**Hand-over note: inspection crews, drone set**

The customer's crews survey solar farms, roofs and pylons. They want a hexacopter camera drone, a ground case in which a second person watches the picture, and a tray holding the pilot's transmitter and a shaded monitor. They would take 50 sets a year.

**Cameras**
- One thermal and one daylight camera, side by side, 1.2 kg together. Bodies fill up to 110 mm wide, 65 high and 50 deep; lenses may stick out. Each has a 1/4-20 socket.
- The picture stays level while the aircraft leans 15 degrees sideways. The view goes from 15 degrees above the horizon to straight down.
- No landing gear within a level view 90 degrees wide.

**Flight**
- Take-off at 5.5 kg or less with full cameras. Full thrust at least twice the weight. Eight minutes' hover.
- Their packs are 18.5 V; rotors may draw 2,280 W at full throttle. Packs are changed without tools.
- It starts from a board in the van: 1.4 m across, propellers included.
- It must survive a 3 g landing, and a 25 N sideways scuff at any ground contact. Dry weather only.

**Ground**
- Case no more than 300 x 250 x 100 mm shut, with a screen of 8 inches or more.
- Their transmitter is 172 x 144 mm, works at 2.4 GHz and has its battery door underneath. Video goes at 5.8 GHz.
- One person carries the whole set: 8 kg with their light cameras.

Price is mid-market. They'll pay for sound work and spares, not for show.

We have the usual light engineering shop, with machining, sheet work, plastics, printing and assembly. Outside we can call on moulders, foundries, composite and gear suppliers, circuit-board houses, platers and the model-aircraft trade.

The designer's answer:

**Thrust inside 1.4 metres**

I budget 3.8 kg for the aircraft with light cameras. Adding the full 1.2 kg on top gives a cautious 5.0 kg, or 49 N. Hover then takes 8.2 N a rotor and twice the weight 16.4 N, so I aim for 20 N.

Propellers of 360 mm on motors 450 mm from the centre leave 90 mm between neighbouring tips and measure 1,260 mm over all. Propellers of 400 mm at 500 mm would save about a tenth of the hover power. But they use the whole 1.4 m, and the arm's free length grows from 371.5 to 421.5 mm, so it bends 1.46 times as far. I stay with 360.

Each rotor is a direct-drive outrunner of 470 rpm/V, its shaft in two 4 x 9 x 4 bearings. It gives 9.55/470 = 0.0203 N m an ampere, so 20.5 A makes 0.42 N m, the peak that I allow for 20 N at 6,300 rpm. In hover the torque falls with the thrust to 0.17 N m, against 0.3 rated. Six motors at 20.5 A and 18.5 V draw 2,280 W, through 30 A controllers.

Two 3.8 Ah packs in parallel hold 141 Wh. Power goes with thrust to the 1.5, so hover takes 2,280 x (8.2/20)^1.5 = 600 W, and four fifths of the charge lasts about 11 minutes.

The arms are bought carbon tubes, 18 mm outside and 16 inside. At 70 GPa, 20 N lifts the motor 2.5 mm (I = 1,936 mm4). An aluminium tube of that size is as stiff but weighs 62 g instead of 36. The supplier cuts and drills the carbon.

Two milled clamps, at radii of 40 and 74 mm, hold each tube between two 2 mm aluminium hub plates 21 mm apart. A 3 mm pin through the inner clamp sets length and angle. At the tip a bonded aluminium plug takes the motor screws' heads, so they can't crush the 1 mm wall.

**Feet out of the picture**

Legs from the hub's rim, at 87 mm, would start inside the camera yoke's half width of 102 mm and have to splay past it. I clamp three legs to alternate arms instead, with the nose midway between two of them. Seen from either lens, the nearest leg is about 59 degrees off the nose.

The front legs lean inward, to feet 294 mm from the centre. The rear one leans outward to 474 mm, which lengthens the stance behind the packs.

A 3 g landing gives 147 N, so I take 50 N a foot. The rear foot is worst for the tube: 50 N x 395.5 mm at the clamp's face makes 92 MPa. In a flat landing the front pair takes more, about 56 N each, but on a lever of 216 mm, which makes 56 MPa.

Each leg is two 2.5 mm plates of 7075, laser-cut into trusses, that converge on a spacer at the foot. A 25 N scuff acts 290 mm below the tube's axis and twists it with 7.3 N m. The arm's pin resists that at the hub; the leg clamps hold by friction alone, and their grip must still be worked out. I estimate a buckling factor of 2.2 for landing and scuff together; that needs a test.

**A steady, level camera**

A pan axis would add a third drive, and the aircraft can yaw instead. So I need only roll and tilt.

Direct gimbal motors want every camera pair balanced. Geared servos tolerate a pair that isn't, and they divide the servo's own play by the ratio. Roll has a 24-tooth pinion on a sector of a 96-tooth wheel, tilt another 24-tooth pinion on a sector of a 72-tooth wheel, all of module 0.8.

- Roll: with the view straight down, 1.2 kg may sit 125 mm below the axis. Held 18 degrees off plumb it needs 0.45 N m, and I allow 0.1 more for the yoke and its servos. The drive gives 0.7 N m rated and 0.6 x 4 x 7/8 = 2.1 N m peak.
- Tilt: a load 30 mm off the axis needs 0.35 N m. The drive gives 0.7 N m rated and 1.8 N m peak.

The servos turn 144 of their 180 degrees and 330 of their 360.

The yoke is two 2 mm plates 22 mm apart. All gimbal bearings are 5 x 11 x 5, and a wave spring takes the play out of the roll pair. Reamed holes and dowels set the roll gears' centre distance, so nobody adjusts it.

The yoke hangs from four silicone isolators that work in compression. Their posts have 13 mm heads under 10 mm holes, so torn rubber can't drop the cameras. With about 1.65 kg hanging, each carries 4 N and sinks 0.8 mm at 5 N/mm.

**Current below, compass above**

The packs lie under two straps on a tray below the hub, with keyed plugs at the rear rim. The speed controllers are screwed to the upper hub plate, which takes their heat. The gimbal has its own 5 V converter, so a stalled servo can't starve the flight board.

Each pack has a 150 A strip fuse in its red lead, taped to its rear end. Without one, a lead chafed through on the hub could set the pack alight. Full throttle takes 140 A from fresh packs, 70 A through each fuse. One pack alone would exceed its own 95 A and its plug's 90 A, so the flight board must then limit the throttle. A short through some 25 milliohms of cells and leads draws 740 A and blows it; that drops the aircraft, but the short would do so anyway. Spare packs, and any that the crews already own, need the same fuse.

The compass stands 50.6 mm above the power board, where the battery leads arrive in a cross so that their fields largely cancel. A vacuum-formed ABS dome lets satellite signals through.

Motor leads run inside the tubes and leave through grommets. Gimbal leads hang in free loops, tied at the hub's rim. The 2.4 and 5.8 GHz antennas hang 115 mm apart.

**The ground set**

At 50 a year I buy the hard case and rout its bezel, panel and hatch from 3 mm ABS. The lid takes a 9.5-inch screen; its receiver's antenna has a socket but isn't in the model yet. The tray's decks are ABS too: 3.2 kg/m2, against 5.4 for 2 mm aluminium. A window in the lower deck reaches the transmitter's battery.

The same volume rules out costly tooling; the dome needs only a turned plug. Flat metal is laser-cut, blocks are milled, most round pieces turned, gear teeth hobbed, and the dome's three lugs printed in nylon.

**Building and mending it**

Clamps slide onto the bare tube before plug and motor close its end. The arms go down on the lower plate, and the upper plate closes the hub. Legs, controllers and board stack follow. The gimbal is built on the bench with the battery tray and goes up on four posts. Propellers come near the end and battery plugs last.

In service the dome comes off with three screws and a motor with two from below. The motor's leads must first be unsoldered from their plug, which can't pass the grommet.

**Against the brief**

- Take-off mass: met on paper, 5.0 kg estimated against 5.5. Whole set: met on paper, 7.1 kg estimated against 8. Both are to be weighed.
- Thrust: 120 N against 49 N, 2.4 times, on paper; to be tested.
- Hover: about 11 minutes estimated; to be tested.
- Supply: 18.5 V and 2,280 W for the rotors, just the limit. Fresh packs at 21 V and 140 A give 2,940 W: missed, until the flight board caps the throttle.
- Width: met, 1,260 mm.
- Camera room: met. The gimbal sensor is taped under the shelf, as on top it would lift the largest body by 5 mm. The largest body's top corner swings 49.7 mm about the tilt axis, so it stays 45 mm from the roll axis; the fixed sector reaches 39.2 mm.
- Angles: 18 degrees of roll each way, 20 up and 90 down. Roll and the view down are met; the view 15 up isn't, as blades enter the picture near the top.
- Clear level view: met, about 118 degrees.
- Landing and scuff: not shown yet. Tube stresses are as above, and the supplier must give the strength to set against them; the leg clamps' grip is to be worked out and the legs tested, the front pair at 56 N.
- Packs without tools: met, by straps and plugs.
- Case: met, about 265 x 218 x 82 mm with latches and hinges. Screen: met, 9.5 inches.
- Transmitter: met, 172 mm in a 176 mm opening. Its battery door: the window is 110 x 80 mm; I must ask the buyer for the door's size.
- Price: not costed; set and spares must be before release.

Some weak spots stay open. The front propeller's far edge stands 21 degrees above the lens, so all but the narrowest lenses see blades when they tilt up 15 degrees. I ask the buyer whether that will do, as a clearer view would take lower cameras and longer legs. Each gear tooth is thinned by 0.06 mm, which leaves 0.18 degrees of play in roll and 0.24 in tilt. Light cameras are isolated less well than heavy ones, so their picture must be tried in flight. Motors and gimbal are unsealed, which suits dry weather only, as briefed. The transmitter disarms the motors, but only through the flight board; should that fail, the only hard stop is to pull both plugs, which a hand reaches past turning blades. The speed controllers need a cut-off that works without the flight board.

Open points, not yet in the model that follows:
- The buyer's answer on the blades: holds up only legs and gimbal.
- The throttle limits, the separate cut-off and the case's antenna.

design.py (build123d, millimetres) builds the pieces and their assembly, and ends with product, the parts list, where each made piece names the folder of its shop programs. Its other words: bodies: what moves as one, the first standing still; joins: how the copies of a body hold; joints: a tree, each at 0 in the pose drawn; stops: copies that meet at the end of a range; couples: gears, screws, belts and cables; cables: drawn only; order: each copy with the way it comes from, and how far; show: about six seconds of the product at work; beside: lies by the product; yearly: how many are made in a year; spec: the ratings, loads, sizes and flows of such a product; drives: what moves each axis; tools: tool points with their payload; balances: it walks, flies, swims or balances. Part 1 of 4:

FILE: design.py
"""Camera drone with a two-axis gimbal, its ground case and the pilot's tray."""

from math import acos, atan, atan2, cos, degrees, pi, radians, sin, tan

from build123d import *


# ---------------------------------------------------------------- sizes
M3, M3_CORE, M3_CLEAR, M3_RUNOUT = 3, 2.5, 3.2, 1.5
PLATE, LEG_T = 2, 2.5
SLIP, LEAD_IN = 0.02, 0.4  # the play of a pilot, and the chamfer of a clamp's bore
CORNER = 1.6  # inside corners of routed plates
TIE_HOLE, TIE_PITCH, SMALL_TIE_PITCH, GROMMET_HOLE, GROMMET_BORE, GROMMET_D = 2, 10, 7, 8, 6, 11

# Arms and hub
MOTOR_R, ARM_Z = 450, 290
HEADING = -30  # the hub's own -y is the nose
TUBE_D, TUBE_BORE, TUBE_FROM, TUBE_TO = 18, 16, 35, 466  # stock carbon tube
LEAD_HOLE_R, HEAD_HOLE_D, MOTOR_SCREW_CLEAR = 422, 6.2, 3.4
HUB_R, TIE_R = 87, 82
CLAMP_W, CLAMP_H, CLAMP_T, CLAMP_PITCH, SLIT = 32, 21, 9, 25, 2.2
CLAMP_RS, ARM_PIN = (40, 74), (3, 24)  # the pin passes through inner clamp and tube into both hub plates
LOWER_Z = ARM_Z - CLAMP_H / 2 - PLATE
UPPER_Z = ARM_Z + CLAMP_H / 2
DECK_Z = UPPER_Z + PLATE
ARM_ANGLES = [60 * k - HEADING for k in range(6)]
ANTENNA_R, ANTENNA_ANGLES = 82, (225.5, 314.5)
HOLDER_D, HOLDER_H, HOLDER_SPIGOT, ANTENNA_D = 7, 9, 5, 3

# Dome
DOME_R, DOME_WALL, DOME_CENTRE = 83.7, 1.5, -6  # inside sphere; its centre lies under the rim
SKIRT_R, SKIRT_H, SKIRT_DRAFT, RIM_GAP = 85.4, 8, 3, 0.4
RIB_ANGLES, RIB_SPAN, RIB_H = (28, 33.5, 39), 4.6, 0.6
LUG_ANGLES, LUG_R, LUG_PITCH, LUG_Z = (0, 120, 240), 78.5, 12, 4
SMALL_PILOT, SMALL_CLEAR, LARGE_PILOT = 1.7, 2.4, 2.3  # for 2.2 and 2.9 tapping screws

# Board stack
STACK_PITCH, BOARD_T = 45, 1.6
POWER_R, FLIGHT_W, BOARD_CORNER = 40, 54, 3
SPACER_D, BOARD_SPACER_H, MOUNT_H, STANDOFF_H = 6, 12, 14, 35  # the standoffs lift the compass as far from the current as the dome allows
MOUNT_THREAD, STANDOFF_THREAD = 6, 8
POWER_Z = DECK_Z + BOARD_SPACER_H
FLIGHT_Z = POWER_Z + BOARD_T + MOUNT_H
GPS_Z = FLIGHT_Z + BOARD_T + STANDOFF_H
STACK_HOLES = [(x * STACK_PITCH / 2, y * STACK_PITCH / 2) for x in (-1, 1) for y in (-1, 1)]
ESC_R, MODULE_R = 57, 65
ESC_SPREADER, ESC_H, ESC_SCREWS, CLINCH_HOLE = 1.2, 4.4, [(6, -24.5), (6, 24.5)], 4.2
XT90, MR30, XT30 = (21, 10.4, 9, 11), (14, 5.2, 5, 4), (10.2, 5.2, 5, 5)  # keyed plugs: width, height, length of the nose, pitch of the poles
MOTOR_PLUG_X, FEED_PLUG_AT, ESC_SOCKET_L, PLUG_GRIPS = -1, (5, -15), 7, (12, 7)
FEED_R, FEED_HALF, FEED_HOLE = 36, 3.5, 1.8  # pads of the controllers' leads on the power board
MAIN_X, MAIN_Y, MAIN_HOLE = 2.9, 8, 3.2  # battery leads: plus on x, minus on y, in a cross whose fields cancel at the compass
SOCKET_ANGLES, SOCKET_R, SOCKET_FOOT, SOCKET_X, SOCKET_HOLES = (60, 120), 78, 7.5, (-12, 8), [(-4, -7), (-4, 7)]
FLIGHT_PLUGS = {"Motor 1": (0, 12), "Motor 2": (90, 0), "Motor 3": (180, -12), "Motor 4": (180, 12), "Motor 5": (270, 0), "Motor 6": (0, -12), "Overlay": (0, 0),
                "Satellite": (90, 12), "Gimbal": (180, 0), "Radio": (270, -12), "Supply": (270, 12)}  # the edge's direction, the place along it
POWER_PLUG_R, POWER_PLUGS = 34, {"Overlay": 0, "Gimbal": 180, "Flight": 293}
MODULE_SIZE, MODULE_ANGLES = (24, 26, 11), {"Overlay": 0, "Gimbal": 180, "Radio": 240, "Video": 300}

# Motor: z = 0 is the base's underside
SADDLE_T, SADDLE_L, SADDLE_W, SADDLE_DIP, SADDLE_BORE = 2.5, 28, 14, 2.4, 9
MOTOR_D, BASE_D, BASE_T, BASE_EDGE = 38, 36, 4, 1.5
BASE_PITCH, BASE_VENT_R, BASE_VENT_D = 19, 12, 6  # two M3 holes in line with the arm
POST_D, POST_H, POST_BORE = 12, 19, 7.8  # the bearing tube
STATOR_SEAT_D, STATOR_Z, STATOR_H, STATOR_D, TOOTH_W = 13.5, 6.5, 10, 31, 2.4
B684, B685 = (4, 5.6, 9, 4), (5, 6.9, 11, 5)  # bore, inner ring, outside, width
SEAT_GRIP = 0.008  # outer rings are pressed in
RING_BORE, RING_Z, RING_H, MAGNET_BORE = 35, 4.5, 14, 31.8
BELL_Z = RING_Z + RING_H
BELL_RIM_Z, BELL_CONE_Z, BELL_TOP, BELL_ROOF, BELL_SPIGOT = 20, 24.5, 27, 21, 1.5
BOSS_D, BELL_MOUTH, BELL_ROOF_D = 18, 33, 24
WINDOW_R, WINDOW_OUT, WINDOW_ANGLE, GRUB_Z = 9.5, 16, 22, 24
SHAFT_D, SHAFT_FROM, SHAFT_TO, COLLAR_D, SHAFT_FLAT, FLAT_L = 4, -1.9, 30.5, 5.4, 0.4, 4
BELL_GRIP, PILOT_Z = 0.02, 26.5  # the shaft is pressed into the bell up to the propeller's pilot
CLIP_D, CLIP_T, CLIP_GROOVE, END_FLOAT = 3.2, 0.6, 0.65, 0.1  # DIN 6799
PROP_D, PROP_HUB_H, PROP_PITCH, PROP_HOLES, PROP_RISE = 360, 4.5, 165, 12, 6
WASHER_T = 1.5
BLADE = [(7, 5, 5), (14, 7.5, 7.5), (25, 10, 11), (40, 13, 20), (58, 14.5, 24), (88, 14, 21.5), (122, 12, 16), (155, 9, 10.5), (174, 6.5, 7.5),
         (PROP_D / 2, 4, 5)]  # radius, chord ahead of and behind the blade's axis
BLADE_ANGLES = (77, 102.5, 41.5, 91, 136, 35.5)
PLUG_D, PLUG_L, PLUG_SEAT = TUBE_BORE - 0.1, 31, -0.8

# Legs: origin on the tube's axis, between the two clamps
LEG_R, REAR_LEG_R, LEG_PITCH, LEG_LEAN = 382, 386, 37, 88
LEG_HALF, LEG_TAPER, FOOT_R = 18, 2.7, 4.5
LEG_L = (ARM_Z - LEG_T * sin(radians(LEG_TAPER))) / cos(radians(LEG_TAPER)) - FOOT_R
FOOT_HALF = LEG_HALF - LEG_L * sin(radians(LEG_TAPER))
LEG_SCREW_YS, LEG_TOP, LEG_CLAMP_T, LEG_CLAMP_BOTTOM = (6.5, -15), 11, 8, -20
PINCH_Z, PINCH_HALF = 14.5, 7
LEG_CLAMP_EYE, LEG_EYE_Y = 6, -14.5  # the slit runs through the bore into this eye, under which the jaws hinge
LEG_THREAD, FOOT_THREAD = 7, 4.6

# Battery tray and dampers
BATTERY_SIZE, BATTERY_Y = (43, 137, 37), 42
FLIGHT_FUSE, FLIGHT_FUSE_X, FUSE_TAB = (12, 10, 41), 6.3, 15  # upright on the pack's rear end, beside the balance socket; its tabs lie 15 from its middle
TRAY_Z, PAD_T = 230, 3  # the pad keeps the packs off the screw heads, and leaves 3.8 over them to swell
TRAY_POSTS = [(side * x, y) for side in (-1, 1) for x, y in ((40, -33), (50, 58))]
TRAY_POST_H = LOWER_Z - TRAY_Z - PLATE
STRAP_YS = (0, 88)
DAMPER_D, DAMPER_H, DAMPER_HOLE, DAMPER_BORE, DAMPER_WALL, DAMPER_SEAT_T = 13, 5, 10, 5, 0.8, 2  # DAMPER_H: of each half, as squeezed
DISC_R, DISC_Z = 39, TRAY_Z - DAMPER_H - PLATE
DAMPERS = [(x * 21, y * 23) for y in (-1, 1) for x in (-1, 1)]

# Gimbal
ROLL_Z, TILT_Z = 197, 102
YOKE_OUT, YOKE_IN, YOKE_TOP, YOKE_UNDER, YOKE_FOOT, YOKE_GAP = 102, 87, 206, 189, 83, 22
YOKE_SPACER_X, BLOCK_T, BLOCK_SCREW_X, BLOCK_SCREW_ZS, BLOCK_THREAD = 75.5, 12, 96, (-11, 13), 7
MODULE, PINION_TEETH, SECTOR_TEETH, BACKLASH, MESH_ANGLE = 0.8, 24, 96, 0.06, 196.5
MESH = MODULE * (PINION_TEETH + SECTOR_TEETH) / 2
PINION_X, PINION_Z = MESH * cos(radians(MESH_ANGLE)), ROLL_Z + MESH * sin(radians(MESH_ANGLE))
SECTOR_T, SECTOR_HALF, SECTOR_EYE, SECTOR_PILOT = 4, 6.5 * 360 / SECTOR_TEETH, (27, 0), 1.5  # the front bearing stands proud and centres the sector
HANGER_W, HANGER_T, HANGER_SEAT, HANGER_FRONT, HANGER_SCREW_X, SECTOR_SCREW_Z, LIP_D = 22, 14, 13, -4, 6.5, 11, 9.4
AXLE_D, JOURNAL_D, AXLE_THREAD, AXLE_SPIGOT = 6.8, 5, 7, 1.8
WAVE_SPRING = (5.2, 7.2, 1.8)  # bore, outside, fitted height; 2.8 high when free
SERVO_HOLES = [(x, y) for x in (-34, 14) for y in (-5, 5)]  # standard servo, 48 x 10
SERVO_HOLE, M3_WASHER = 4.4, (7, 0.5)
SERVO_CASE, SERVO_CASE_X, SERVO_TOP, SERVO_BOSS, SERVO_ROOM = (40, 20), -10, 7.5, 12, 0.3
SERVO_FLANGE, SPLINE_D, SPLINE_ROOT, SPLINE_TOP, HUB_FROM = 2.5, 5.9, 5.4, 13.5, 10  # 25-tooth servo spline
PINION_HUB_D, PINION_FACE, PINION_SHOULDER, PINION_END = 10, (16.5, 21.5), 27, 32  # from the servo's flange
BRIDGE_T, BRIDGE_SCREW_XS, BRIDGE_DOWEL_XS, BRIDGE_DOWEL = 6, (-54, -31), (-61, -24), (2, 8)
DOWEL_SEAT, DOWEL_SLOT_L = BRIDGE_DOWEL[0] + SLIP, 3  # in the front yoke plate one dowel has a hole, the other a slot that points to it
TILT_RANGE, TILT_TEETH, TILT_SECTOR_T, TILT_HUB_R, TILT_SPARE = (-20, 90), 72, 7, 12.5, 12.5  # TILT_SPARE: degrees of teeth past each end
TILT_MESH = MODULE * (PINION_TEETH + TILT_TEETH) / 2
TILT_PINION_FACE = (15.5, 20.5)  # from the servo's flange
STOP_R, STOP_PIN, STOP_SLOT = 18.5, (3, 20), 4.4  # the slot's ends meet the pin 2 degrees past the range
YOKE_TIES = [(-94.5, 168), (-94.5, 140)]
TILT_SERVO_Z = TILT_Z + TILT_MESH
TOP_BLOCK_SCREW = (93.5, TILT_SERVO_Z + 40)
SHELF_T, SHELF_BEND, SHELF_Z, SHELF_HALF, SHELF_SLOPE, SHELF_DEEP = 2, 2.5, 78, 79, 12, 58
EAR_R, EAR_Z, EAR_TAPER_Z, SLOT_W, SLOT_PITCH = 11, 107, 93, 6.6, 15  # slots take 1/4-20 camera screws
SHELF_SLOTS, SLOPE_SLOT = ((-30, 48), (30, 48)), (9, 4)  # middle and length; length and width
EAR_SCREWS = [(-7, 5), (7, 5)]
TILT_AXLE_L = YOKE_OUT - BLOCK_T - SHELF_HALF
DAY_CAMERA, HEAT_CAMERA = (-23, -SLOT_PITCH), (35.5, 0)
LENS_Z, LENS_THREAD, LENS_SEAT, CORE_FRONT, MOUNT_T = 25, 24, 6, 11, 8  # the lens screws into the core, M24 x 0.5

# Ground case
CASE_AT, CASE_TURN = (-579, 57), 22
CASE_L, CASE_W, CASE_H, CASE_R, CASE_WALL, LID_H, LID_OPEN = 260, 196, 56, 18, 3, 26, 114
HINGE_Y, LEDGE_Z, PANEL_T, PANEL_L, PANEL_W, PANEL_R = 103, 39, 3, 236, 172, 9
SPLIT_X, HATCH_GAP, HATCH_OPEN, HINGE_SCREW_YS, HINGE_SCREW_X, HINGE_HOLE = 27, 2, 110, (-60, 0, 60), 6, 2.7
PANEL_CORD, BEZEL_CORD, FUSE_AT = (101, 68), (108, 78), (5, 9)
CASE_BATTERY, CASE_BATTERY_AT = (135, 45, 26), (-40, -52)  # along the front wall, against the weight of the open lid
LEDGE_T, SIDE_LUG_Y = 9, (-71, -43)
LATCH_AT, LATCH_D, LATCH_SHAFT, LATCH_SQUARE, LATCH_REACH, CAM_T = (-98, -2), 12, 8, 5, 17, 2
PANEL_SCREWS = [(x, y * 81) for x in (44, 106) for y in (-1, 1)]
METER_AT, METER_SIZE = (70, 29), (36, 22)
TOGGLES, JACKS, TOGGLE_HOLE, JACK_HOLE = [(90, 5), (53, -33), (90, -31)], [(57, -52), (96, -51)], 6.2, 8.2
LUG_STEP = 4.7  # between a toggle's three lugs, of which the middle one is the common
DC_BORE, DC_PIN, RCA_D, RCA_PIN, RCA_OUT = 6, 2, 8.3, 3.2, 8  # the first jack charges, DC 5.5 x 2.1; the second is the video output, RCA
FINGER_AT, FINGER_D = (-67, -2), 18
BEZEL_Z, SCREEN_AT, SCREEN_SIZE = 2, (0, -5), (210, 118)
BEZEL_SCREWS = [(x, y) for x in (-100, -3, 88) for y in (-77, 75)]
BEZEL_SIDE_SCREWS = [(side * 114.5, y) for side in (-1, 1) for y in (-61, 41)]
KEYS, KEY_D, SMA_AT, SMA_HOLE = [(21 + 13.2 * k, 75) for k in range(5)], 5, (106, -77), 6.5

# Pilot's tray
PULPIT_AT, PULPIT_TURN, TRAY_AWAY = (556, -195), -22, 200
DECK_T, DECK_FEET_H, DECK_GAP = 3, 3, 30
TOP_DECK_Z = DECK_FEET_H + DECK_T + DECK_GAP
DECK_SPACERS = [(0, 17), (-159, 52), (159, 52), (-128, 158), (128, 158)]
DECK_FEET = [(x * 85, y) for x in (-1, 1) for y in (6, 30 + 165)]
ROD_D, ROD_HOLE, ROD_BEND, ROD_THREAD = 6, 6.3, 18, 8
MAST_X, MAST_LEAN, MAST_KNEE, MAST_L, MAST_SCREWS = 101.5, 20, 44, 264, (204, 252)
STAY_X, STAY_Y, STAY_KNEE, STAY_END, STAY_AT = 95, 172, 48, 24, 189
BACK_FROM, BACK_TO, MONITOR_AT, MONITOR_SIZE = 180, 267, 221, (164, 94, 22)
MONITOR_SCREWS = [(x * 37.5, MONITOR_AT + y * 25) for x in (-1, 1) for y in (-1, 1)]

UP, DOWN = (Align.CENTER, Align.CENTER, Align.MIN), (Align.CENTER, Align.CENTER, Align.MAX)
FLIP = Rot(180, 0, 0)


# ---------------------------------------------------------------- features
def polar(r, angle):
    return r * cos(radians(angle)), r * sin(radians(angle))


def facing(point, way):
    """A place whose z points along way."""
    return Plane(origin=point, z_dir=way).location


def drill(d, depth, *places):
    """Holes into the work, against each place's z."""
    with Locations(*places):
        Cylinder(d / 2, depth, align=DOWN, mode=Mode.SUBTRACT)


def tap(depth, *places):
    """Blind M3 threads, drilled three pitches deeper."""
    drill(M3, depth, *places)
    drill(M3_CORE, depth + M3_RUNOUT, *places)


def block(x, y, z, mode=Mode.ADD):
    """A box between two values of x, y and z."""
    with Locations((min(x), min(y), min(z))):
        Box(abs(x[1] - x[0]), abs(y[1] - y[0]), abs(z[1] - z[0]), align=Align.MIN, mode=mode)


def peg(d, height, *places):
    with Locations(*places):
        Cylinder(d / 2, height, align=UP)


def holes(d, points):
    with Locations(*points):
        Circle(d / 2, mode=Mode.SUBTRACT)


def rounded(points, radius):
    """A polygon with round corners; a point's third number is its own radius."""
    with BuildSketch(mode=Mode.PRIVATE) as s:
        with BuildLine():
            Polyline(*[p[:2] for p in points], close=True)
        make_face()
        for p in points:
            if r := (p[2] if len(p) > 2 else radius):
                fillet(s.vertices().sort_by_distance((*p[:2], 0))[0], r)
    face = s.face()
    return face if face.normal_at().Z > 0 else -face


def both_sides(half):
    """An outline from its right half."""
    return half + [(-p[0], *p[1:]) for p in reversed(half) if p[0]]


def section(profile):
    """The half section of a turned piece, from (diameter, z)."""
    with BuildSketch(Plane.XZ, mode=Mode.PRIVATE) as s:
        with BuildLine():
            Polyline(*[(d / 2, z) for d, z in profile], close=True)
        make_face()
    return s.sketch


def rod(d, length, edge=0.3):
    """The profile of a bar with both ends chamfered."""
    return [(0, 0), (d - 2 * edge, 0), (d, edge), (d, length - edge), (d - 2 * edge, length), (0, length)]


def keyed(plug, wall=0.0):
    """The outline of a plug, round at one end so that it fits only one way."""
    w, h = plug[0] / 2 - wall, plug[1] / 2 - wall
    return rounded([(-w, -h, 0.4), (w, -h, 0.7 * h), (w, h, 0.7 * h), (-w, h, 0.4)], 0)


def lead_ins(d, thickness):
    """Chamfers both mouths of a bore on the z axis."""
    for z, out in ((0, -1), (thickness, 1)):
        revolve(section([(0, z), (d + 2 * LEAD_IN, z), (d, z - out * LEAD_IN), (0, z - out * LEAD_IN)]), Axis.Z, mode=Mode.SUBTRACT)


def gear(teeth):
    """Involute teeth of 20 degrees, the first on +x."""
    pitch = MODULE * teeth / 2
    base, root, tip = pitch * cos(radians(20)), pitch - 1.25 * MODULE, pitch + MODULE
    involute = lambda r: tan(a := acos(min(base / r, 1))) - a
    half = lambda r: degrees((pi * MODULE / 2 - BACKLASH) / 2 / pitch + involute(pitch) - involute(r))
    tooth = [Edge.make_three_point_arc(*[polar(r, side * half(r)) for r in (root, pitch, tip)]) for side in (-1, 1)]
    tooth += [Edge.make_line(polar(tip, -half(tip)), polar(tip, half(tip))), Edge.make_line(polar(root, half(root)), polar(root, 360 / teeth - half(root)))]
    face = Face(Wire([edge.rotate(Axis.Z, 360 * k / teeth) for k in range(teeth) for edge in tooth]))
    return face if face.normal_at().Z > 0 else -face


def spline_teeth(play=0.0):
    """Corners of the 25-tooth servo spline."""
    return [polar((SPLINE_ROOT if k % 2 else SPLINE_D) / 2 - play, k * 7.2) for k in range(50)]


# ---------------------------------------------------------------- hub
CLAMP_SCREWS, CLAMP_BOLTS = ([tuple((Rot(0, 0, a) * Pos(r, side * CLAMP_PITCH / 2)).position)[:2] for a in ARM_ANGLES for r in CLAMP_RS] for side in (-1, 1))
ARM_PINS = [polar(CLAMP_RS[0], a) for a in ARM_ANGLES]
ESC_FIXINGS = [tuple((Rot(0, 0, a) * Pos(ESC_R + x, y)).position)[:2] for a in ARM_ANGLES for x, y in ESC_SCREWS]
LUG_SCREWS = [tuple((Rot(0, 0, a) * Pos(LUG_R, side * LUG_PITCH / 2)).position)[:2] for a in LUG_ANGLES for side in (-1, 1)]
DOME_SCREW_R = SKIRT_R - LUG_Z * tan(radians(SKIRT_DRAFT)) + DOME_WALL
DOME_SCREW = facing((DOME_SCREW_R, 0, LUG_Z), (cos(radians(SKIRT_DRAFT)), 0, sin(radians(SKIRT_DRAFT))))


def make_lower_hub_plate():
    with BuildPart() as p:
        with BuildSketch():
            Circle(HUB_R)
            Circle(24, mode=Mode.SUBTRACT)
            for a in ARM_ANGLES:
                with Locations(Rot(0, 0, a) * Pos(58, 0)):
                    RectangleRounded(18, 7, 3, mode=Mode.SUBTRACT)
            holes(M3_CLEAR, CLAMP_SCREWS + CLAMP_BOLTS + ARM_PINS + TRAY_POSTS + [Rot(0, 0, a) * Pos(SOCKET_R + x, y) for a in SOCKET_ANGLES for x, y in SOCKET_HOLES])
            holes(TIE_HOLE, [(x * TIE_R, y * TIE_PITCH / 2) for x in (-1, 1) for y in (-1, 1)])
            holes(HOLDER_SPIGOT, [polar(ANTENNA_R, a) for a in ANTENNA_ANGLES])
        extrude(amount=PLATE)
    return p.part


def make_upper_hub_plate():
    with BuildPart() as p:
        with BuildSketch():
            Circle(HUB_R)
            Circle(16, mode=Mode.SUBTRACT)
            for a in ARM_ANGLES:  # ways for the motor leads
                with Locations(Rot(0, 0, a) * Pos(20, 0)):
                    RectangleRounded(20, 8, 3, mode=Mode.SUBTRACT)
                with Locations(Rot(0, 0, a + 30) * Pos(61, 0)):  # and for the modules' leads
                    SlotOverall(18, 10, mode=Mode.SUBTRACT)
            holes(M3_CLEAR, CLAMP_SCREWS + CLAMP_BOLTS + ARM_PINS + STACK_HOLES)
            holes(CLINCH_HOLE, ESC_FIXINGS)
            holes(SMALL_CLEAR, LUG_SCREWS)
        extrude(amount=PLATE)
    return p.part


CLAMP_BOLT_HOLE, CLAMP_PIN_HOLE = (facing((x, CLAMP_H / 2, CLAMP_T / 2), (0, 1, 0)) for x in (CLAMP_PITCH / 2, 0))
CLAMP_THREADS = [facing((-CLAMP_PITCH / 2, side * CLAMP_H / 2, CLAMP_T / 2), (0, side, 0)) for side in (-1, 1)]


def arm_clamp_outline():
    return RectangleRounded(CLAMP_W, CLAMP_H, 0.5, mode=Mode.PRIVATE).face()


def make_arm_clamp():
    """The bolt across the slit squeezes the tube; the closed side is screwed to each hub plate."""
    with BuildPart() as p:
        with BuildSketch():
            add(arm_clamp_outline())
            Circle(TUBE_D / 2, mode=Mode.SUBTRACT)
            Rectangle(CLAMP_W, SLIT, align=(Align.MIN, Align.CENTER), mode=Mode.SUBTRACT)
        extrude(amount=CLAMP_T)
        lead_ins(TUBE_D, CLAMP_T)
        drill(M3_CLEAR, CLAMP_H, CLAMP_BOLT_HOLE)
        drill(ARM_PIN[0], CLAMP_H, CLAMP_PIN_HOLE)
        tap(BLOCK_THREAD, *CLAMP_THREADS)
    return p.part


def dome_section(wall, below=0.0):
    """Half the room under the dome, grown by wall."""
    ball = lambda a, more=0: tuple(Vector(*polar(DOME_R + wall + more, a)) + Vector(0, DOME_CENTRE))[:2]
    skirt = lambda z: (SKIRT_R + wall - z * tan(radians(SKIRT_DRAFT)), z)
    with BuildSketch(Plane.XZ, mode=Mode.PRIVATE) as s:
        with BuildLine():
            start = 12
            Polyline(ball(90), (0, -below), skirt(-below), skirt(SKIRT_H), ball(start))
            for a in RIB_ANGLES:
                foot = a - RIB_SPAN / 2
                ThreePointArc(ball(start), ball((start + foot) / 2), ball(foot))
                start = a + RIB_SPAN / 2
                ThreePointArc(ball(foot), ball(a, RIB_H), ball(start))
            ThreePointArc(ball(start), ball((start + 90) / 2), ball(90))
        make_face()
    return s.sketch


def make_dome():
    with BuildPart() as p:
        revolve(dome_section(DOME_WALL, -RIM_GAP), Axis.Z)
        revolve(dome_section(0, 1), Axis.Z, mode=Mode.SUBTRACT)
        drill(M3_CLEAR, 5, *[Rot(0, 0, a) * DOME_SCREW * Pos(0, 0, 1) for a in LUG_ANGLES])
    return p.part


def make_dome_lug():
    with BuildPart() as p:
        block((LUG_R - 3.5, HUB_R), (-9.5, 9.5), (0, SKIRT_H))
        Cone(SKIRT_R, SKIRT_R - SKIRT_H * tan(radians(SKIRT_DRAFT)), SKIRT_H, align=UP, mode=Mode.INTERSECT)
        drill(SMALL_PILOT, SKIRT_H, *[(LUG_R, side * LUG_PITCH / 2, SKIRT_H) for side in (-1, 1)])
        drill(LARGE_PILOT, 14, DOME_SCREW)
    return p.part


def make_spacer(length, thread=AXLE_THREAD):
    """A round pillar with M3 at both ends."""
    with BuildPart() as p:
        revolve(section(rod(SPACER_D, length)), Axis.Z)
        if length < 2 * thread:
            drill(M3, length, (0, 0, length))
        else:
            tap(thread, Pos(0, 0, length), FLIP)
    return p.part


def make_board_spacer():
    return make_spacer(BOARD_SPACER_H)


def make_tray_post():
    return make_spacer(TRAY_POST_H)


def make_yoke_spacer():
    return make_spacer(YOKE_GAP)


def make_deck_spacer():
    return make_spacer(DECK_GAP)


HOLDER = [(0, -PLATE), (HOLDER_SPIGOT - 0.65, -PLATE), (HOLDER_SPIGOT - 0.05, 0.3 - PLATE), (HOLDER_SPIGOT - 0.05, 0), (HOLDER_D, 0), (HOLDER_D, HOLDER_H - 1),
          (HOLDER_D - 2, HOLDER_H), (0, HOLDER_H)]


def make_antenna_holder():
    with BuildPart() as p:
        revolve(section(HOLDER), Axis.Z)
        drill(ANTENNA_D + 0.1, HOLDER_H + PLATE, (0, 0, HOLDER_H))
    return p.part


def make_power_board():
    with BuildPart() as p:
        with BuildSketch():
            Circle(POWER_R)
            holes(M3_CLEAR, STACK_HOLES)
            holes(MAIN_HOLE, [pad for side in (-1, 1) for pad in ((side * MAIN_X, 0), (0, side * MAIN_Y))])
            holes(FEED_HOLE, [Rot(0, 0, a) * Pos(FEED_R, side * FEED_HALF) for a in ARM_ANGLES for side in (-1, 1)])
        extrude(amount=BOARD_T)
    return p.part


def make_flight_board():
    with BuildPart() as p:
        with BuildSketch():
            RectangleRounded(FLIGHT_W, FLIGHT_W, BOARD_CORNER)
            holes(M3_CLEAR, STACK_HOLES)
        extrude(amount=BOARD_T)
    return p.part


def make_battery_tray():
    """Hangs from a post at each corner; the gimbal hangs between them."""
    with BuildPart() as p:
        with BuildSketch():
            add(rounded(both_sides([(45.5, -38.5), (43, -12), (43, 44), (55, 51.5), (55, 64), (43, 70), (43, 108)]), 5))
            for y, length in ((0, 20), (58, 26), (89, 24)):
                with Locations((-17, y), (17, y)):
                    RectangleRounded(26, length, 4, mode=Mode.SUBTRACT)
            holes(M3_CLEAR, TRAY_POSTS + DAMPERS)
        extrude(amount=PLATE)
    return p.part


def make_battery_pad():
    with BuildPart() as p:
        with BuildSketch():
            with Locations((0, 34)):
                RectangleRounded(70, 144, 12)
            with Locations((0, 70)):
                RectangleRounded(52, 56, 6, mode=Mode.SUBTRACT)
            holes(8, DAMPERS)
        extrude(amount=PAD_T)
    return p.part


DAMPER_L = 2 * DAMPER_H + PLATE
DAMPER_POST = [(0, -DAMPER_L - DAMPER_SEAT_T), (DAMPER_D - 0.6, -DAMPER_L - DAMPER_SEAT_T), (DAMPER_D, 0.3 - DAMPER_L - DAMPER_SEAT_T), (DAMPER_D, -DAMPER_L), (DAMPER_BORE, -DAMPER_L),
               (DAMPER_BORE, -0.3), (DAMPER_BORE - 0.6, 0), (0, 0)]


def make_damper_post():
    """Hangs from the tray, at z = 0. The damper stands on its head, which is wider than the damping plate's hole."""
    with BuildPart() as p:
        revolve(section(DAMPER_POST), Axis.Z)
        tap(AXLE_THREAD, (0, 0, 0))
    return p.part


# ---------------------------------------------------------------- arms and motors
MOTOR_SCREW_RS = (MOTOR_R - BASE_PITCH / 2, MOTOR_R + BASE_PITCH / 2)
BASE_HOLES = [(side * BASE_PITCH / 2, 0) for side in (-1, 1)]
BASE_VENTS = [polar(BASE_VENT_R, 45 + 90 * k) for k in range(2)]
BASE_NOTCH = (9, 9)  # width, and where it starts from the axis
MOTOR_BASE = [(0, 0), (BASE_D - 2 * BASE_EDGE, 0), (BASE_D, BASE_EDGE), (BASE_D, BASE_T), (STATOR_SEAT_D, BASE_T), (STATOR_SEAT_D, STATOR_Z), (POST_D - 0.03, STATOR_Z),
              (POST_D - 0.03, POST_H - 0.3), (POST_D - 0.63, POST_H), (0, POST_H)]
BELL = [(0, BELL_Z - BELL_SPIGOT), (RING_BORE - 0.63, BELL_Z - BELL_SPIGOT), (RING_BORE - 0.03, BELL_Z - BELL_SPIGOT + 0.3), (RING_BORE - 0.03, BELL_Z), (MOTOR_D, BELL_Z),
        (MOTOR_D, BELL_RIM_Z), (BOSS_D + 3, BELL_CONE_Z), (BOSS_D, BELL_CONE_Z), (BOSS_D, BELL_TOP), (0, BELL_TOP)]
BELL_INSIDE = [(BELL_MOUTH, BELL_Z - BELL_SPIGOT), (BELL_MOUTH, BELL_Z + 0.5), (BELL_ROOF_D, BELL_ROOF)]
SHAFT = [(0, SHAFT_FROM), (SHAFT_D - 0.6, SHAFT_FROM), (SHAFT_D, SHAFT_FROM + 0.3), (SHAFT_D, POST_H), (COLLAR_D, POST_H), (COLLAR_D, BELL_ROOF), (SHAFT_D + BELL_GRIP, BELL_ROOF),
         (SHAFT_D + BELL_GRIP, PILOT_Z), (SHAFT_D - SLIP, PILOT_Z), (SHAFT_D - SLIP, SHAFT_TO - 0.3), (SHAFT_D - SLIP - 0.6, SHAFT_TO), (0, SHAFT_TO)]
CLIP_Z = -END_FLOAT - CLIP_GROOVE
PROP_SCREWS = [(0, side * PROP_HOLES / 2) for side in (-1, 1)]


def seat(bearing, depth=None, grip=SEAT_GRIP):
    """The inside profile of a bearing seat that opens at z = 0, with its lead-in."""
    d, depth = bearing[2] - grip, depth or bearing[3]
    return [(0, 0), (d + 0.6, 0), (d, -0.3), (d, -depth), (0, -depth)]


def make_arm_tube():
    with BuildPart() as p:
        with BuildSketch(Plane.YZ.offset(TUBE_FROM)):
            Circle(TUBE_D / 2)
            Circle(TUBE_BORE / 2, mode=Mode.SUBTRACT)
        extrude(amount=TUBE_TO - TUBE_FROM)
        drill(M3_CLEAR, TUBE_D / 2, *[(r, 0, TUBE_D / 2) for r in MOTOR_SCREW_RS])
        drill(HEAD_HOLE_D, TUBE_D / 2, *[Pos(r, 0, -TUBE_D / 2) * FLIP for r in MOTOR_SCREW_RS])
        drill(GROMMET_HOLE, TUBE_D / 2, facing((LEAD_HOLE_R, -TUBE_D / 2, 0), (0, -1, 0)))
        drill(ARM_PIN[0] + 0.1, TUBE_D, (CLAMP_RS[0], 0, TUBE_D / 2))
    return p.part


END_PLUG = [(0, -PLUG_L), (PLUG_D - 1.6, -PLUG_L), (PLUG_D, 0.8 - PLUG_L), (PLUG_D, 0), (TUBE_D, 0), (TUBE_D, 1.2), (TUBE_D - 0.6, 1.5), (0, 1.5)]


def make_end_plug():
    """Bonded into the tube; it bears the motor screws' heads, so that they can't crush it."""
    with BuildPart() as p:
        revolve(section(END_PLUG), Axis.Z)
        for r in MOTOR_SCREW_RS:
            drill(MOTOR_SCREW_CLEAR, TUBE_D, facing((0, TUBE_D / 2, r - TUBE_TO), (0, 1, 0)))
            drill(HEAD_HOLE_D, TUBE_D / 2 + PLUG_SEAT, facing((0, -TUBE_D / 2, r - TUBE_TO), (0, -1, 0)))
    return p.part


def make_motor_saddle():
    """z = 0 bears on the motor; the tube lies in its groove."""
    with BuildPart() as p:
        with BuildSketch():
            RectangleRounded(SADDLE_L, SADDLE_W, 1)
            Circle(SADDLE_BORE / 2, mode=Mode.SUBTRACT)  # room for the circlip
            holes(MOTOR_SCREW_CLEAR, BASE_HOLES)
        extrude(amount=SADDLE_T + SADDLE_DIP)
        with Locations((0, 0, SADDLE_T + TUBE_D / 2)):
            Cylinder(TUBE_D / 2, SADDLE_L, rotation=(0, 90, 0), mode=Mode.SUBTRACT)
    return p.part


def make_motor_base():
    with BuildPart() as p:
        revolve(section(MOTOR_BASE), Axis.Z)
        drill(POST_BORE, POST_H, (0, 0, POST_H))
        revolve(section([(d, POST_H + z) for d, z in seat(B684)]), Axis.Z, mode=Mode.SUBTRACT)
        revolve(section([(d, -z) for d, z in seat(B684)]), Axis.Z, mode=Mode.SUBTRACT)
        with BuildSketch():
            with Locations(*BASE_HOLES):
                Circle(M3 / 2)
            with Locations(*BASE_VENTS):
                Circle(BASE_VENT_D / 2)
            with Locations((0, -BASE_NOTCH[1] - 10)):  # the leads leave here
                RectangleRounded(BASE_NOTCH[0], 20, 2.5)
        extrude(amount=BASE_T, mode=Mode.SUBTRACT)
    return p.part


def make_motor_shaft():
    with BuildPart() as p:
        revolve(section(SHAFT), Axis.Z)
        revolve(section([(CLIP_D, -END_FLOAT), (COLLAR_D, -END_FLOAT), (COLLAR_D, CLIP_Z), (CLIP_D, CLIP_Z)]), Axis.Z, mode=Mode.SUBTRACT)
        block((SHAFT_D / 2 - SHAFT_FLAT, SHAFT_D), (-SHAFT_D, SHAFT_D), (GRUB_Z - FLAT_L / 2, GRUB_Z + FLAT_L / 2), Mode.SUBTRACT)
    return p.part


def make_flux_ring():
    with BuildPart() as p:
        revolve(section([(RING_BORE, RING_Z), (MOTOR_D, RING_Z), (MOTOR_D, BELL_Z), (RING_BORE, BELL_Z)]), Axis.Z)
    return p.part


def bell_window():
    out = polar(WINDOW_OUT, WINDOW_ANGLE)
    return rounded([(WINDOW_R, -3.6), (out[0], -out[1]), (WINDOW_OUT + 0.4, 0, 12), out, (WINDOW_R, 3.6)], CORNER)


def make_motor_bell():
    with BuildPart() as p:
        revolve(section(BELL), Axis.Z)
        revolve(section([(0, BELL_INSIDE[0][1]), *BELL_INSIDE, (0, BELL_ROOF)]), Axis.Z, mode=Mode.SUBTRACT)
        with BuildSketch(Plane.XY.offset(BELL_TOP)):
            with PolarLocations(0, 5):
                add(bell_window())
            Circle(SHAFT_D / 2)
            with Locations(*PROP_SCREWS):
                Circle(M3 / 2)
        extrude(amount=-BELL_TOP, mode=Mode.SUBTRACT)
        drill(M3, WINDOW_OUT, facing((WINDOW_OUT, 0, GRUB_Z), (1, 0, 0)))
    return p.part


def make_propeller_washer():
    with BuildPart() as p:
        with BuildSketch():
            Circle(BOSS_D / 2)
            holes(M3_CLEAR, PROP_SCREWS)
        extrude(amount=WASHER_T)
    return p.part


def make_stator():
    with BuildPart() as p:
        with BuildSketch(Plane.XY.offset(STATOR_Z)):
            Circle(STATOR_D / 2)
            Circle(STATOR_D / 2 - 1, mode=Mode.SUBTRACT)
            with PolarLocations(STATOR_D / 2, 12, 15):
                Rectangle(4, 1.6, mode=Mode.SUBTRACT)
            with PolarLocations(11, 12):
                Rectangle(7.6, TOOTH_W)
            Circle(8)
            Circle(POST_D / 2, mode=Mode.SUBTRACT)
        extrude(amount=STATOR_H)
    return p.part


def make_winding():
    """Twelve coils, their links, and the three leads' ends."""
    with BuildPart() as p:
        for k in range(12):
            with BuildSketch(Plane.YZ.rotated((0, 0, 30 * k)).offset(9)):
                with Locations((0, STATOR_Z + STATOR_H / 2)):
                    RectangleRounded(4.6, STATOR_H + 4, 2)
                    Rectangle(TOOTH_W, STATOR_H, mode=Mode.SUBTRACT)
            extrude(amount=5.2)
        revolve(section([(16.4, STATOR_Z - 1.5), (19, STATOR_Z - 1.5), (19, STATOR_Z - 0.4), (16.4, STATOR_Z - 0.4)]), Axis.Z)
        block((-3.8, 3.8), (-16, -10.5), (0.9, 3.5))
        block((-1, 1), (-13, -10.5), (3, STATOR_Z - 1))
    return p.part


def make_magnet_set():
    """Fourteen magnets between the ribs of their cage."""
    with BuildPart() as p:
        revolve(section([(MAGNET_BORE, RING_Z + 1), (RING_BORE - 0.06, RING_Z + 1), (RING_BORE - 0.06, BELL_Z - BELL_SPIGOT), (MAGNET_BORE, BELL_Z - BELL_SPIGOT)]), Axis.Z)
        with BuildSketch(Plane.XY.offset(RING_Z + 2)):
            with PolarLocations(MAGNET_BORE / 2, 14):
                Rectangle(2.4, 1.4)
        extrude(amount=RING_H, mode=Mode.SUBTRACT)
    return p.part


def aerofoil(r, ahead, behind, hand):
    """The blade's section at radius r; hand 1 turns anticlockwise."""
    chord = ahead + behind
    slope = degrees(atan(PROP_PITCH / (2 * pi * r))) * min(1, max(0, (r - 7) / 45))
    thick = max(0.9, 3.8 - r / 55 - 1.1 * min(1, r / 45))
    camber = 0.04 * chord * min(1, (r - 7) / 45)
    at = lambda u, v: (Pos(r, 0, PROP_HUB_H / 2 + PROP_RISE * (2 * r / PROP_D)) * Rot(hand * slope, 0, 0) * Pos(0, hand * (ahead - u * chord), v)).position
    line = lambda side: [at(u, 4 * camber * u * (1 - u) + side * thick * t) for u, t in ((0, 0.08), (0.1, 0.38), (0.3, 0.5), (0.65, 0.36), (1, 0.12))]
    top, under = line(1), line(-1)
    return Face(Wire([Edge.make_spline(top), Edge.make_line(top[-1], under[-1]), Edge.make_spline(under[::-1]), Edge.make_line(under[0], top[0])]))


def make_propeller(hand):
    with BuildPart() as p:
        blade = loft([aerofoil(*row, hand) for row in BLADE])
        add(blade.rotate(Axis.Z, 180))
        Cylinder(BOSS_D / 2, PROP_HUB_H, align=UP)
        drill(SHAFT_D + 0.02, PROP_HUB_H, (0, 0, PROP_HUB_H))
        drill(M3_CLEAR, PROP_HUB_H, *[(x, y, PROP_HUB_H) for x, y in PROP_SCREWS])
    return p.part


# ---------------------------------------------------------------- legs
LEG_CLAMP_SCREWS = [facing((side * (LEG_HALF + y * sin(radians(LEG_TAPER))), y * cos(radians(LEG_TAPER)), LEG_CLAMP_T / 2),
                           (side * cos(radians(LEG_TAPER)), -sin(radians(LEG_TAPER)), 0)) for side in (-1, 1) for y in LEG_SCREW_YS]
FOOT_SCREWS = [facing((side * FOOT_HALF, 0, 0), (side * cos(radians(LEG_TAPER)), 0, -sin(radians(LEG_TAPER)))) for side in (-1, 1)]


def make_leg_plate():
    edge = LEG_PITCH / 2 + 4.5

    def rail(side, y, inset=1):
        """A point on the outer (1) or inner (-1) rail, at its window's edge."""
        top = -19 if side > 0 else -11
        t = (y - top) / (-LEG_L - top)
        return side * edge + t * (side * (FOOT_R * 1.05 - edge) - LEG_LEAN) - side * inset * (6.3 - 2.5 * t), y

    with BuildPart() as p:
        with BuildSketch():
            add(rounded([(-edge, LEG_TOP, 4), (-13, LEG_TOP), (-10, LEG_TOP - 2), (10, LEG_TOP - 2), (13, LEG_TOP), (edge, LEG_TOP, 4), (edge, -19, 8),
                         (*rail(1, -LEG_L - FOOT_R, 0), 3), (*rail(-1, -LEG_L - FOOT_R, 0), 3), (-edge, -11, 8)], 3))
            windows = [[(-13.5, 3.5, 3), (13.5, 3.5, 3), (13.5, -13, 3), (-13.5, -13, 3)],
                       [(*rail(-1, -20), 3), (*rail(1, -20), 3), rail(1, -64), (rail(1, -64)[0] - 6, -64, 2), rail(-1, -140)],
                       [rail(1, -76), (*rail(1, -169), 3), (*rail(-1, -169), 3), rail(-1, -156)],
                       [(*rail(-1, -176), 3), (*rail(1, -176), 3), rail(1, -265), rail(-1, -265)]]
            for window in windows:
                add(rounded(window, CORNER), mode=Mode.SUBTRACT)
            holes(M3_CLEAR, [(side * LEG_PITCH / 2, y) for side in (-1, 1) for y in LEG_SCREW_YS] + [(-LEG_LEAN, -LEG_L)])
            holes(2.5, [rail(1, -68, 1.3), rail(1, -77, 1.15)])
        extrude(amount=LEG_T)
    return p.part


def leg_clamp_outline():
    flank = lambda y: LEG_HALF + y * tan(radians(LEG_TAPER))
    return rounded(both_sides([(flank(LEG_CLAMP_BOTTOM), LEG_CLAMP_BOTTOM, 1.5), (flank(LEG_TOP), LEG_TOP, 1), (PINCH_HALF, LEG_TOP, 0), (PINCH_HALF, PINCH_Z + 4, 1)]), 0)


def make_leg_clamp():
    with BuildPart() as p:
        with BuildSketch():
            add(leg_clamp_outline())
            Circle(TUBE_D / 2, mode=Mode.SUBTRACT)
            with Locations((0, LEG_EYE_Y)):
                Circle(LEG_CLAMP_EYE / 2, mode=Mode.SUBTRACT)
                Rectangle(SLIT, 40, align=(Align.CENTER, Align.MIN), mode=Mode.SUBTRACT)
        extrude(amount=LEG_CLAMP_T)
        lead_ins(TUBE_D, LEG_CLAMP_T)
        tap(LEG_THREAD, *LEG_CLAMP_SCREWS)
        drill(M3_CLEAR, 2 * PINCH_HALF, facing((PINCH_HALF, PINCH_Z + 0.5, LEG_CLAMP_T / 2), (1, 0, 0)))
    return p.part


def make_foot_spacer():
    """Its ends are mitred to the plates' slope."""
    with BuildPart() as p:
        Cylinder(SPACER_D / 2, 4 * FOOT_HALF, rotation=(0, 90, 0))
        for end in FOOT_SCREWS:
            split(bisect_by=Plane(end), keep=Keep.BOTTOM)
        drill(M3, FOOT_THREAD + 0.4, *FOOT_SCREWS)
    return p.part


# ---------------------------------------------------------------- gimbal
HANGER_H = DISC_Z - ROLL_Z
SECTOR_SCREWS = [(side * HANGER_SCREW_X, SECTOR_SCREW_Z) for side in (-1, 1)]
YOKE_SCREWS = [(-YOKE_SPACER_X, ROLL_Z), (YOKE_SPACER_X, ROLL_Z), TOP_BLOCK_SCREW] + [(side * BLOCK_SCREW_X, TILT_Z + z) for side in (-1, 1) for z in BLOCK_SCREW_ZS]
PINION_D = MODULE * (PINION_TEETH + 2)
PINION = [(0, HUB_FROM), (PINION_HUB_D, HUB_FROM), (PINION_HUB_D, PINION_FACE[0]), (PINION_D, PINION_FACE[0]), (PINION_D, PINION_FACE[1]),
          (AXLE_D, PINION_FACE[1]), (AXLE_D, PINION_SHOULDER), (JOURNAL_D, PINION_SHOULDER), (JOURNAL_D, PINION_END - 0.3), (JOURNAL_D - 0.6, PINION_END), (0, PINION_END)]
TILT_PINION = [*PINION[:2], (PINION_HUB_D, TILT_PINION_FACE[0]), (PINION_D, TILT_PINION_FACE[0]), (PINION_D, TILT_PINION_FACE[1]), (0, TILT_PINION_FACE[1])]
ROLL_COLLAR = YOKE_GAP / 2 - HANGER_FRONT - HANGER_SEAT
BEARING_SPACER_D, BEARING_SPACER_L = B685[2] - 0.1, HANGER_SEAT + SECTOR_PILOT - 2 * B685[3]
ROLL_SLEEVE_L = YOKE_GAP / 2 + HANGER_FRONT - SECTOR_PILOT - WAVE_SPRING[2]
SPIGOT_D, ROLL_AXLE_END, TILT_AXLE_END = JOURNAL_D - SLIP, YOKE_GAP + PLATE, TILT_AXLE_L + B685[3] + 1
ROLL_AXLE = [(0, -AXLE_SPIGOT), (SPIGOT_D - 0.6, -AXLE_SPIGOT), (SPIGOT_D, 0.3 - AXLE_SPIGOT), (SPIGOT_D, 0), (AXLE_D, 0), (AXLE_D, ROLL_COLLAR), (JOURNAL_D, ROLL_COLLAR),
             (JOURNAL_D, YOKE_GAP - 5), (SPIGOT_D, YOKE_GAP - 4), (SPIGOT_D, ROLL_AXLE_END - 0.3), (SPIGOT_D - 0.6, ROLL_AXLE_END), (0, ROLL_AXLE_END)]
TILT_AXLE = [(0, 0), (AXLE_D - SLIP - 0.6, 0), (AXLE_D - SLIP, 0.3), (AXLE_D - SLIP, TILT_AXLE_L), (JOURNAL_D, TILT_AXLE_L), (JOURNAL_D, TILT_AXLE_END - 0.3),
             (JOURNAL_D - 0.6, TILT_AXLE_END), (0, TILT_AXLE_END)]


def make_damping_plate():
    with BuildPart() as p:
        with BuildSketch():
            Circle(DISC_R)
            holes(DAMPER_HOLE, DAMPERS)
            with PolarLocations(26, 2):
                SlotOverall(16, 10, rotation=90, mode=Mode.SUBTRACT)
            holes(M3_CLEAR, [(x, HANGER_FRONT + HANGER_T / 2) for x, _ in SECTOR_SCREWS])
        extrude(amount=PLATE)
    return p.part


HANGER_TOP_SCREWS = [facing((x, HANGER_H, -HANGER_T / 2), (0, 1, 0)) for x, _ in SECTOR_SCREWS]


def make_roll_hanger():
    """z = 0 is its front face; two bearings and their spacer lie between its lip and the sector."""
    with BuildPart() as p:
        extrude(rounded(both_sides([(8, -8, 7), (HANGER_W / 2, 9, 10), (HANGER_W / 2, HANGER_H, 0.5)]), 0), -HANGER_T)
        drill(LIP_D, HANGER_T, (0, 0, 0))
        revolve(section(seat(B685, HANGER_SEAT)), Axis.Z, mode=Mode.SUBTRACT)
        drill(M3, HANGER_T, *[(x, y, 0) for x, y in SECTOR_SCREWS])
        tap(BLOCK_THREAD, *HANGER_TOP_SCREWS)
    return p.part

def sector_blank():
    """Its middle tooth points along +x."""
    tip = MODULE * (SECTOR_TEETH / 2 + 1)
    with BuildSketch(mode=Mode.PRIVATE) as s:
        Polygon((0, 0), polar(2 * tip, -SECTOR_HALF), polar(2 * tip, SECTOR_HALF), align=None)
        Circle(tip, mode=Mode.INTERSECT)
        add(Rot(0, 0, -MESH_ANGLE) * rounded(both_sides([(8, -8, 7), (HANGER_W / 2, 9, 10), (HANGER_W / 2, SECTOR_SCREW_Z + 4.5, 3)]), 0))
        fillet(s.vertices().filter_by(lambda v: abs(abs(degrees(atan2(v.Y, v.X))) - SECTOR_HALF) < 0.01 and v.X < tip / 2), 3.5)
    return s.face()


SECTOR_HOLES = [tuple((Rot(0, 0, -MESH_ANGLE) * Pos(*at)).position)[:2] for at in SECTOR_SCREWS]


def make_roll_sector():
    with BuildPart() as p:
        with BuildSketch():
            add(sector_blank())
            add(gear(SECTOR_TEETH), mode=Mode.INTERSECT)
            holes(LIP_D, [(0, 0), SECTOR_EYE])
            holes(M3_CLEAR, SECTOR_HOLES)
        extrude(amount=SECTOR_T)
        revolve(section([(d, -z) for d, z in seat(B685, SECTOR_PILOT + 0.1, -SLIP)]), Axis.Z, mode=Mode.SUBTRACT)
    return p.part


def make_pinion(profile):
    """It sits on a servo's spline."""
    (_, start), (_, end), (_, top) = profile[3], profile[4], profile[-1]
    with BuildPart() as p:
        revolve(section(profile), Axis.Z)
        with BuildSketch(Plane.XY.offset(start)):
            Circle(PINION_D)
            add(gear(PINION_TEETH), mode=Mode.SUBTRACT)
        extrude(amount=end - start, mode=Mode.SUBTRACT)
        with BuildSketch(Plane.XY.offset(HUB_FROM)):
            Polygon(*spline_teeth(), align=None)
        extrude(amount=SPLINE_TOP - HUB_FROM, mode=Mode.SUBTRACT)
        drill(M3_CLEAR, top, (0, 0, top))
    return p.part


def make_roll_pinion():
    return make_pinion(PINION)


def make_tilt_pinion():
    return make_pinion(TILT_PINION)


def make_roll_axle():
    """Both ends are piloted in the yoke plates; z = 0 is the collar's face on the rear one."""
    with BuildPart() as p:
        revolve(section(ROLL_AXLE), Axis.Z)
        tap(AXLE_THREAD, Pos(0, 0, ROLL_AXLE_END), Pos(0, 0, -AXLE_SPIGOT) * FLIP)
    return p.part


def make_roll_sleeve():
    """It passes the wave spring's 30 N to the front inner ring, which takes the play out of both bearings."""
    with BuildPart() as p:
        Cylinder(AXLE_D / 2, ROLL_SLEEVE_L, align=UP)
        drill(JOURNAL_D + 0.1, ROLL_SLEEVE_L, (0, 0, ROLL_SLEEVE_L))
    return p.part


def make_bearing_spacer():
    with BuildPart() as p:
        Cylinder(BEARING_SPACER_D / 2, BEARING_SPACER_L, align=UP)
        drill(LIP_D, BEARING_SPACER_L, FLIP)
    return p.part


def make_tilt_axle():
    with BuildPart() as p:
        revolve(section(TILT_AXLE), Axis.Z)
        tap(AXLE_THREAD, FLIP)
    return p.part


BRIDGE_SCREWS, BRIDGE_DOWELS = ([(x - PINION_X, ROLL_Z - PINION_Z) for x in xs] for xs in (BRIDGE_SCREW_XS, BRIDGE_DOWEL_XS))


def make_pinion_bridge():
    """Carries the pinion's outer bearing; z = 0 is its front face."""
    with BuildPart() as p:
        extrude(rounded([(-24, -7.5), (27, -7.5), (27, 18), (-17, 18), (-24, 8)], 2), -BRIDGE_T)
        drill(LIP_D, BRIDGE_T, (0, 0, 0))
        revolve(section(seat(B685)), Axis.Z, mode=Mode.SUBTRACT)
        drill(M3, BRIDGE_T, *[(x, y, 0) for x, y in BRIDGE_SCREWS])
        drill(BRIDGE_DOWEL[0], BRIDGE_T, *[(x, y, 0) for x, y in BRIDGE_DOWELS])
    return p.part


def yoke_outline(tab):
    left = [(-25, YOKE_UNDER, 3), (-25, PINION_Z - 14, 3), (-YOKE_IN, PINION_Z - 14, 3)] if tab else [(-YOKE_IN, YOKE_UNDER, 20)]
    return rounded([(-YOKE_OUT, YOKE_FOOT), (-YOKE_OUT, YOKE_TOP, 35), (YOKE_OUT, YOKE_TOP, 35), (YOKE_OUT, YOKE_FOOT), (YOKE_IN, YOKE_FOOT), (YOKE_IN, YOKE_UNDER, 20), *left,
                    (-YOKE_IN, YOKE_FOOT)], 3)


REAR_REAMED = {JOURNAL_D: [(0, ROLL_Z)]}
FRONT_REAMED, DOWEL_SLOT_AT = REAR_REAMED | {DOWEL_SEAT: [(BRIDGE_DOWEL_XS[0], ROLL_Z)]}, (BRIDGE_DOWEL_XS[1], ROLL_Z)


def dowel_slot():
    return Pos(*DOWEL_SLOT_AT) * SlotOverall(DOWEL_SLOT_L, DOWEL_SEAT, mode=Mode.PRIVATE).face()


def make_front_yoke_plate():
    """Its reamed holes set the roll gears' centre distance; the slot only keeps the bridge from turning."""
    with BuildPart() as p:
        with BuildSketch():
            add(yoke_outline(False))
            holes(M3_CLEAR, YOKE_SCREWS + [(x, ROLL_Z) for x in BRIDGE_SCREW_XS])
            for d, points in FRONT_REAMED.items():
                holes(d, points)
            add(dowel_slot(), mode=Mode.SUBTRACT)
        extrude(amount=PLATE)
    return p.part


def make_rear_yoke_plate():
    with BuildPart() as p:
        with BuildSketch():
            add(yoke_outline(True))
            with Locations((PINION_X + SERVO_CASE_X, PINION_Z)):  # standard servo, 40 x 20
                RectangleRounded(*[size + 2 * SERVO_ROOM for size in SERVO_CASE], CORNER, mode=Mode.SUBTRACT)
            holes(JOURNAL_D, REAR_REAMED[JOURNAL_D])
            holes(M3_CLEAR, YOKE_SCREWS + [(PINION_X + x, PINION_Z + y) for x, y in SERVO_HOLES])
            holes(TIE_HOLE, [(x + side * SMALL_TIE_PITCH / 2, z) for x, z in YOKE_TIES for side in (-1, 1)])
        extrude(amount=PLATE)
    return p.part


PIVOT_SIDE_SCREWS = [facing((side * YOKE_GAP / 2, y, YOKE_OUT - BLOCK_T - BLOCK_SCREW_X), (side, 0, 0)) for side in (-1, 1) for y in BLOCK_SCREW_ZS]
TOP_SIDE_SCREWS = [facing((side * YOKE_GAP / 2, TOP_BLOCK_SCREW[1] - TILT_Z, YOKE_OUT - BLOCK_T - TOP_BLOCK_SCREW[0]), (side, 0, 0)) for side in (-1, 1)]
BLOCK_SERVO_SCREWS = [(y, TILT_MESH - x) for x, y in SERVO_HOLES]
SERVO_BAY_Y, SERVO_BAY_L, SERVO_BAY_DEPTH = TILT_MESH - SERVO_CASE_X, SERVO_CASE[0] + 2 * SERVO_ROOM, SERVO_TOP + SERVO_ROOM


def bearing_block(top):
    """Lies between the yoke plates; z = 0 is its inner face, and y is up."""
    extrude(rounded(both_sides([(YOKE_GAP / 2, -16), (YOKE_GAP / 2, top)]), 1), -BLOCK_T)
    drill(LIP_D, BLOCK_T, (0, 0, 0))
    revolve(section(seat(B685)), Axis.Z, mode=Mode.SUBTRACT)
    tap(BLOCK_THREAD, *PIVOT_SIDE_SCREWS)


def make_pivot_block():
    with BuildPart() as p:
        bearing_block(BLOCK_SCREW_ZS[1] + 5)
    return p.part


def make_servo_block():
    """The bearing's seat and the bore for the servo's boss set the tilt gears' centre distance."""
    with BuildPart() as p:
        bearing_block(TOP_BLOCK_SCREW[1] - TILT_Z + 3.5)
        block((-YOKE_GAP, YOKE_GAP), (SERVO_BAY_Y - SERVO_BAY_L / 2, SERVO_BAY_Y + SERVO_BAY_L / 2), (-BLOCK_T, SERVO_BAY_DEPTH - BLOCK_T), Mode.SUBTRACT)
        drill(SERVO_BOSS + SLIP, BLOCK_T, (0, TILT_MESH, 0))
        drill(STOP_PIN[0], BLOCK_T, (0, STOP_R, 0))
        drill(M3, BLOCK_T, *[(x, y, 0) for x, y in BLOCK_SERVO_SCREWS])
        tap(BLOCK_THREAD, *TOP_SIDE_SCREWS)
    return p.part


TILT_ARC = (90 - TILT_RANGE[1], 90 - TILT_RANGE[0])  # the part of the sector that passes under the pinion


def tilt_sector_blank():
    tip, start, end = MODULE * (TILT_TEETH / 2 + 1), TILT_ARC[0] - TILT_SPARE, TILT_ARC[1] + TILT_SPARE
    with BuildSketch(mode=Mode.PRIVATE) as s:
        Polygon((0, 0), *[polar(2 * tip, a) for a in (start, (start + end) / 2, end)], align=None)
        Circle(tip, mode=Mode.INTERSECT)
        Circle(TILT_HUB_R)
        fillet([s.vertices().sort_by_distance((*polar(TILT_HUB_R, a), 0))[0] for a in (start, end)], 3.5)
    return s.face()


def stop_slot():
    with BuildSketch(mode=Mode.PRIVATE) as s:
        SlotArc(Edge.make_three_point_arc(*[polar(STOP_R, a) for a in (TILT_ARC[0], sum(TILT_ARC) / 2, TILT_ARC[1])]), STOP_SLOT)
    return s.face()


def make_tilt_sector():
    """Centred on the axle's collar and screwed to the shelf's ear; it lies behind the yoke's leg."""
    with BuildPart() as p:
        with BuildSketch():
            add(tilt_sector_blank())
            add(gear(TILT_TEETH), mode=Mode.INTERSECT)
            add(stop_slot(), mode=Mode.SUBTRACT)
            holes(AXLE_D, [(0, 0)])
            holes(M3, EAR_SCREWS)
        extrude(amount=TILT_SECTOR_T)
    return p.part
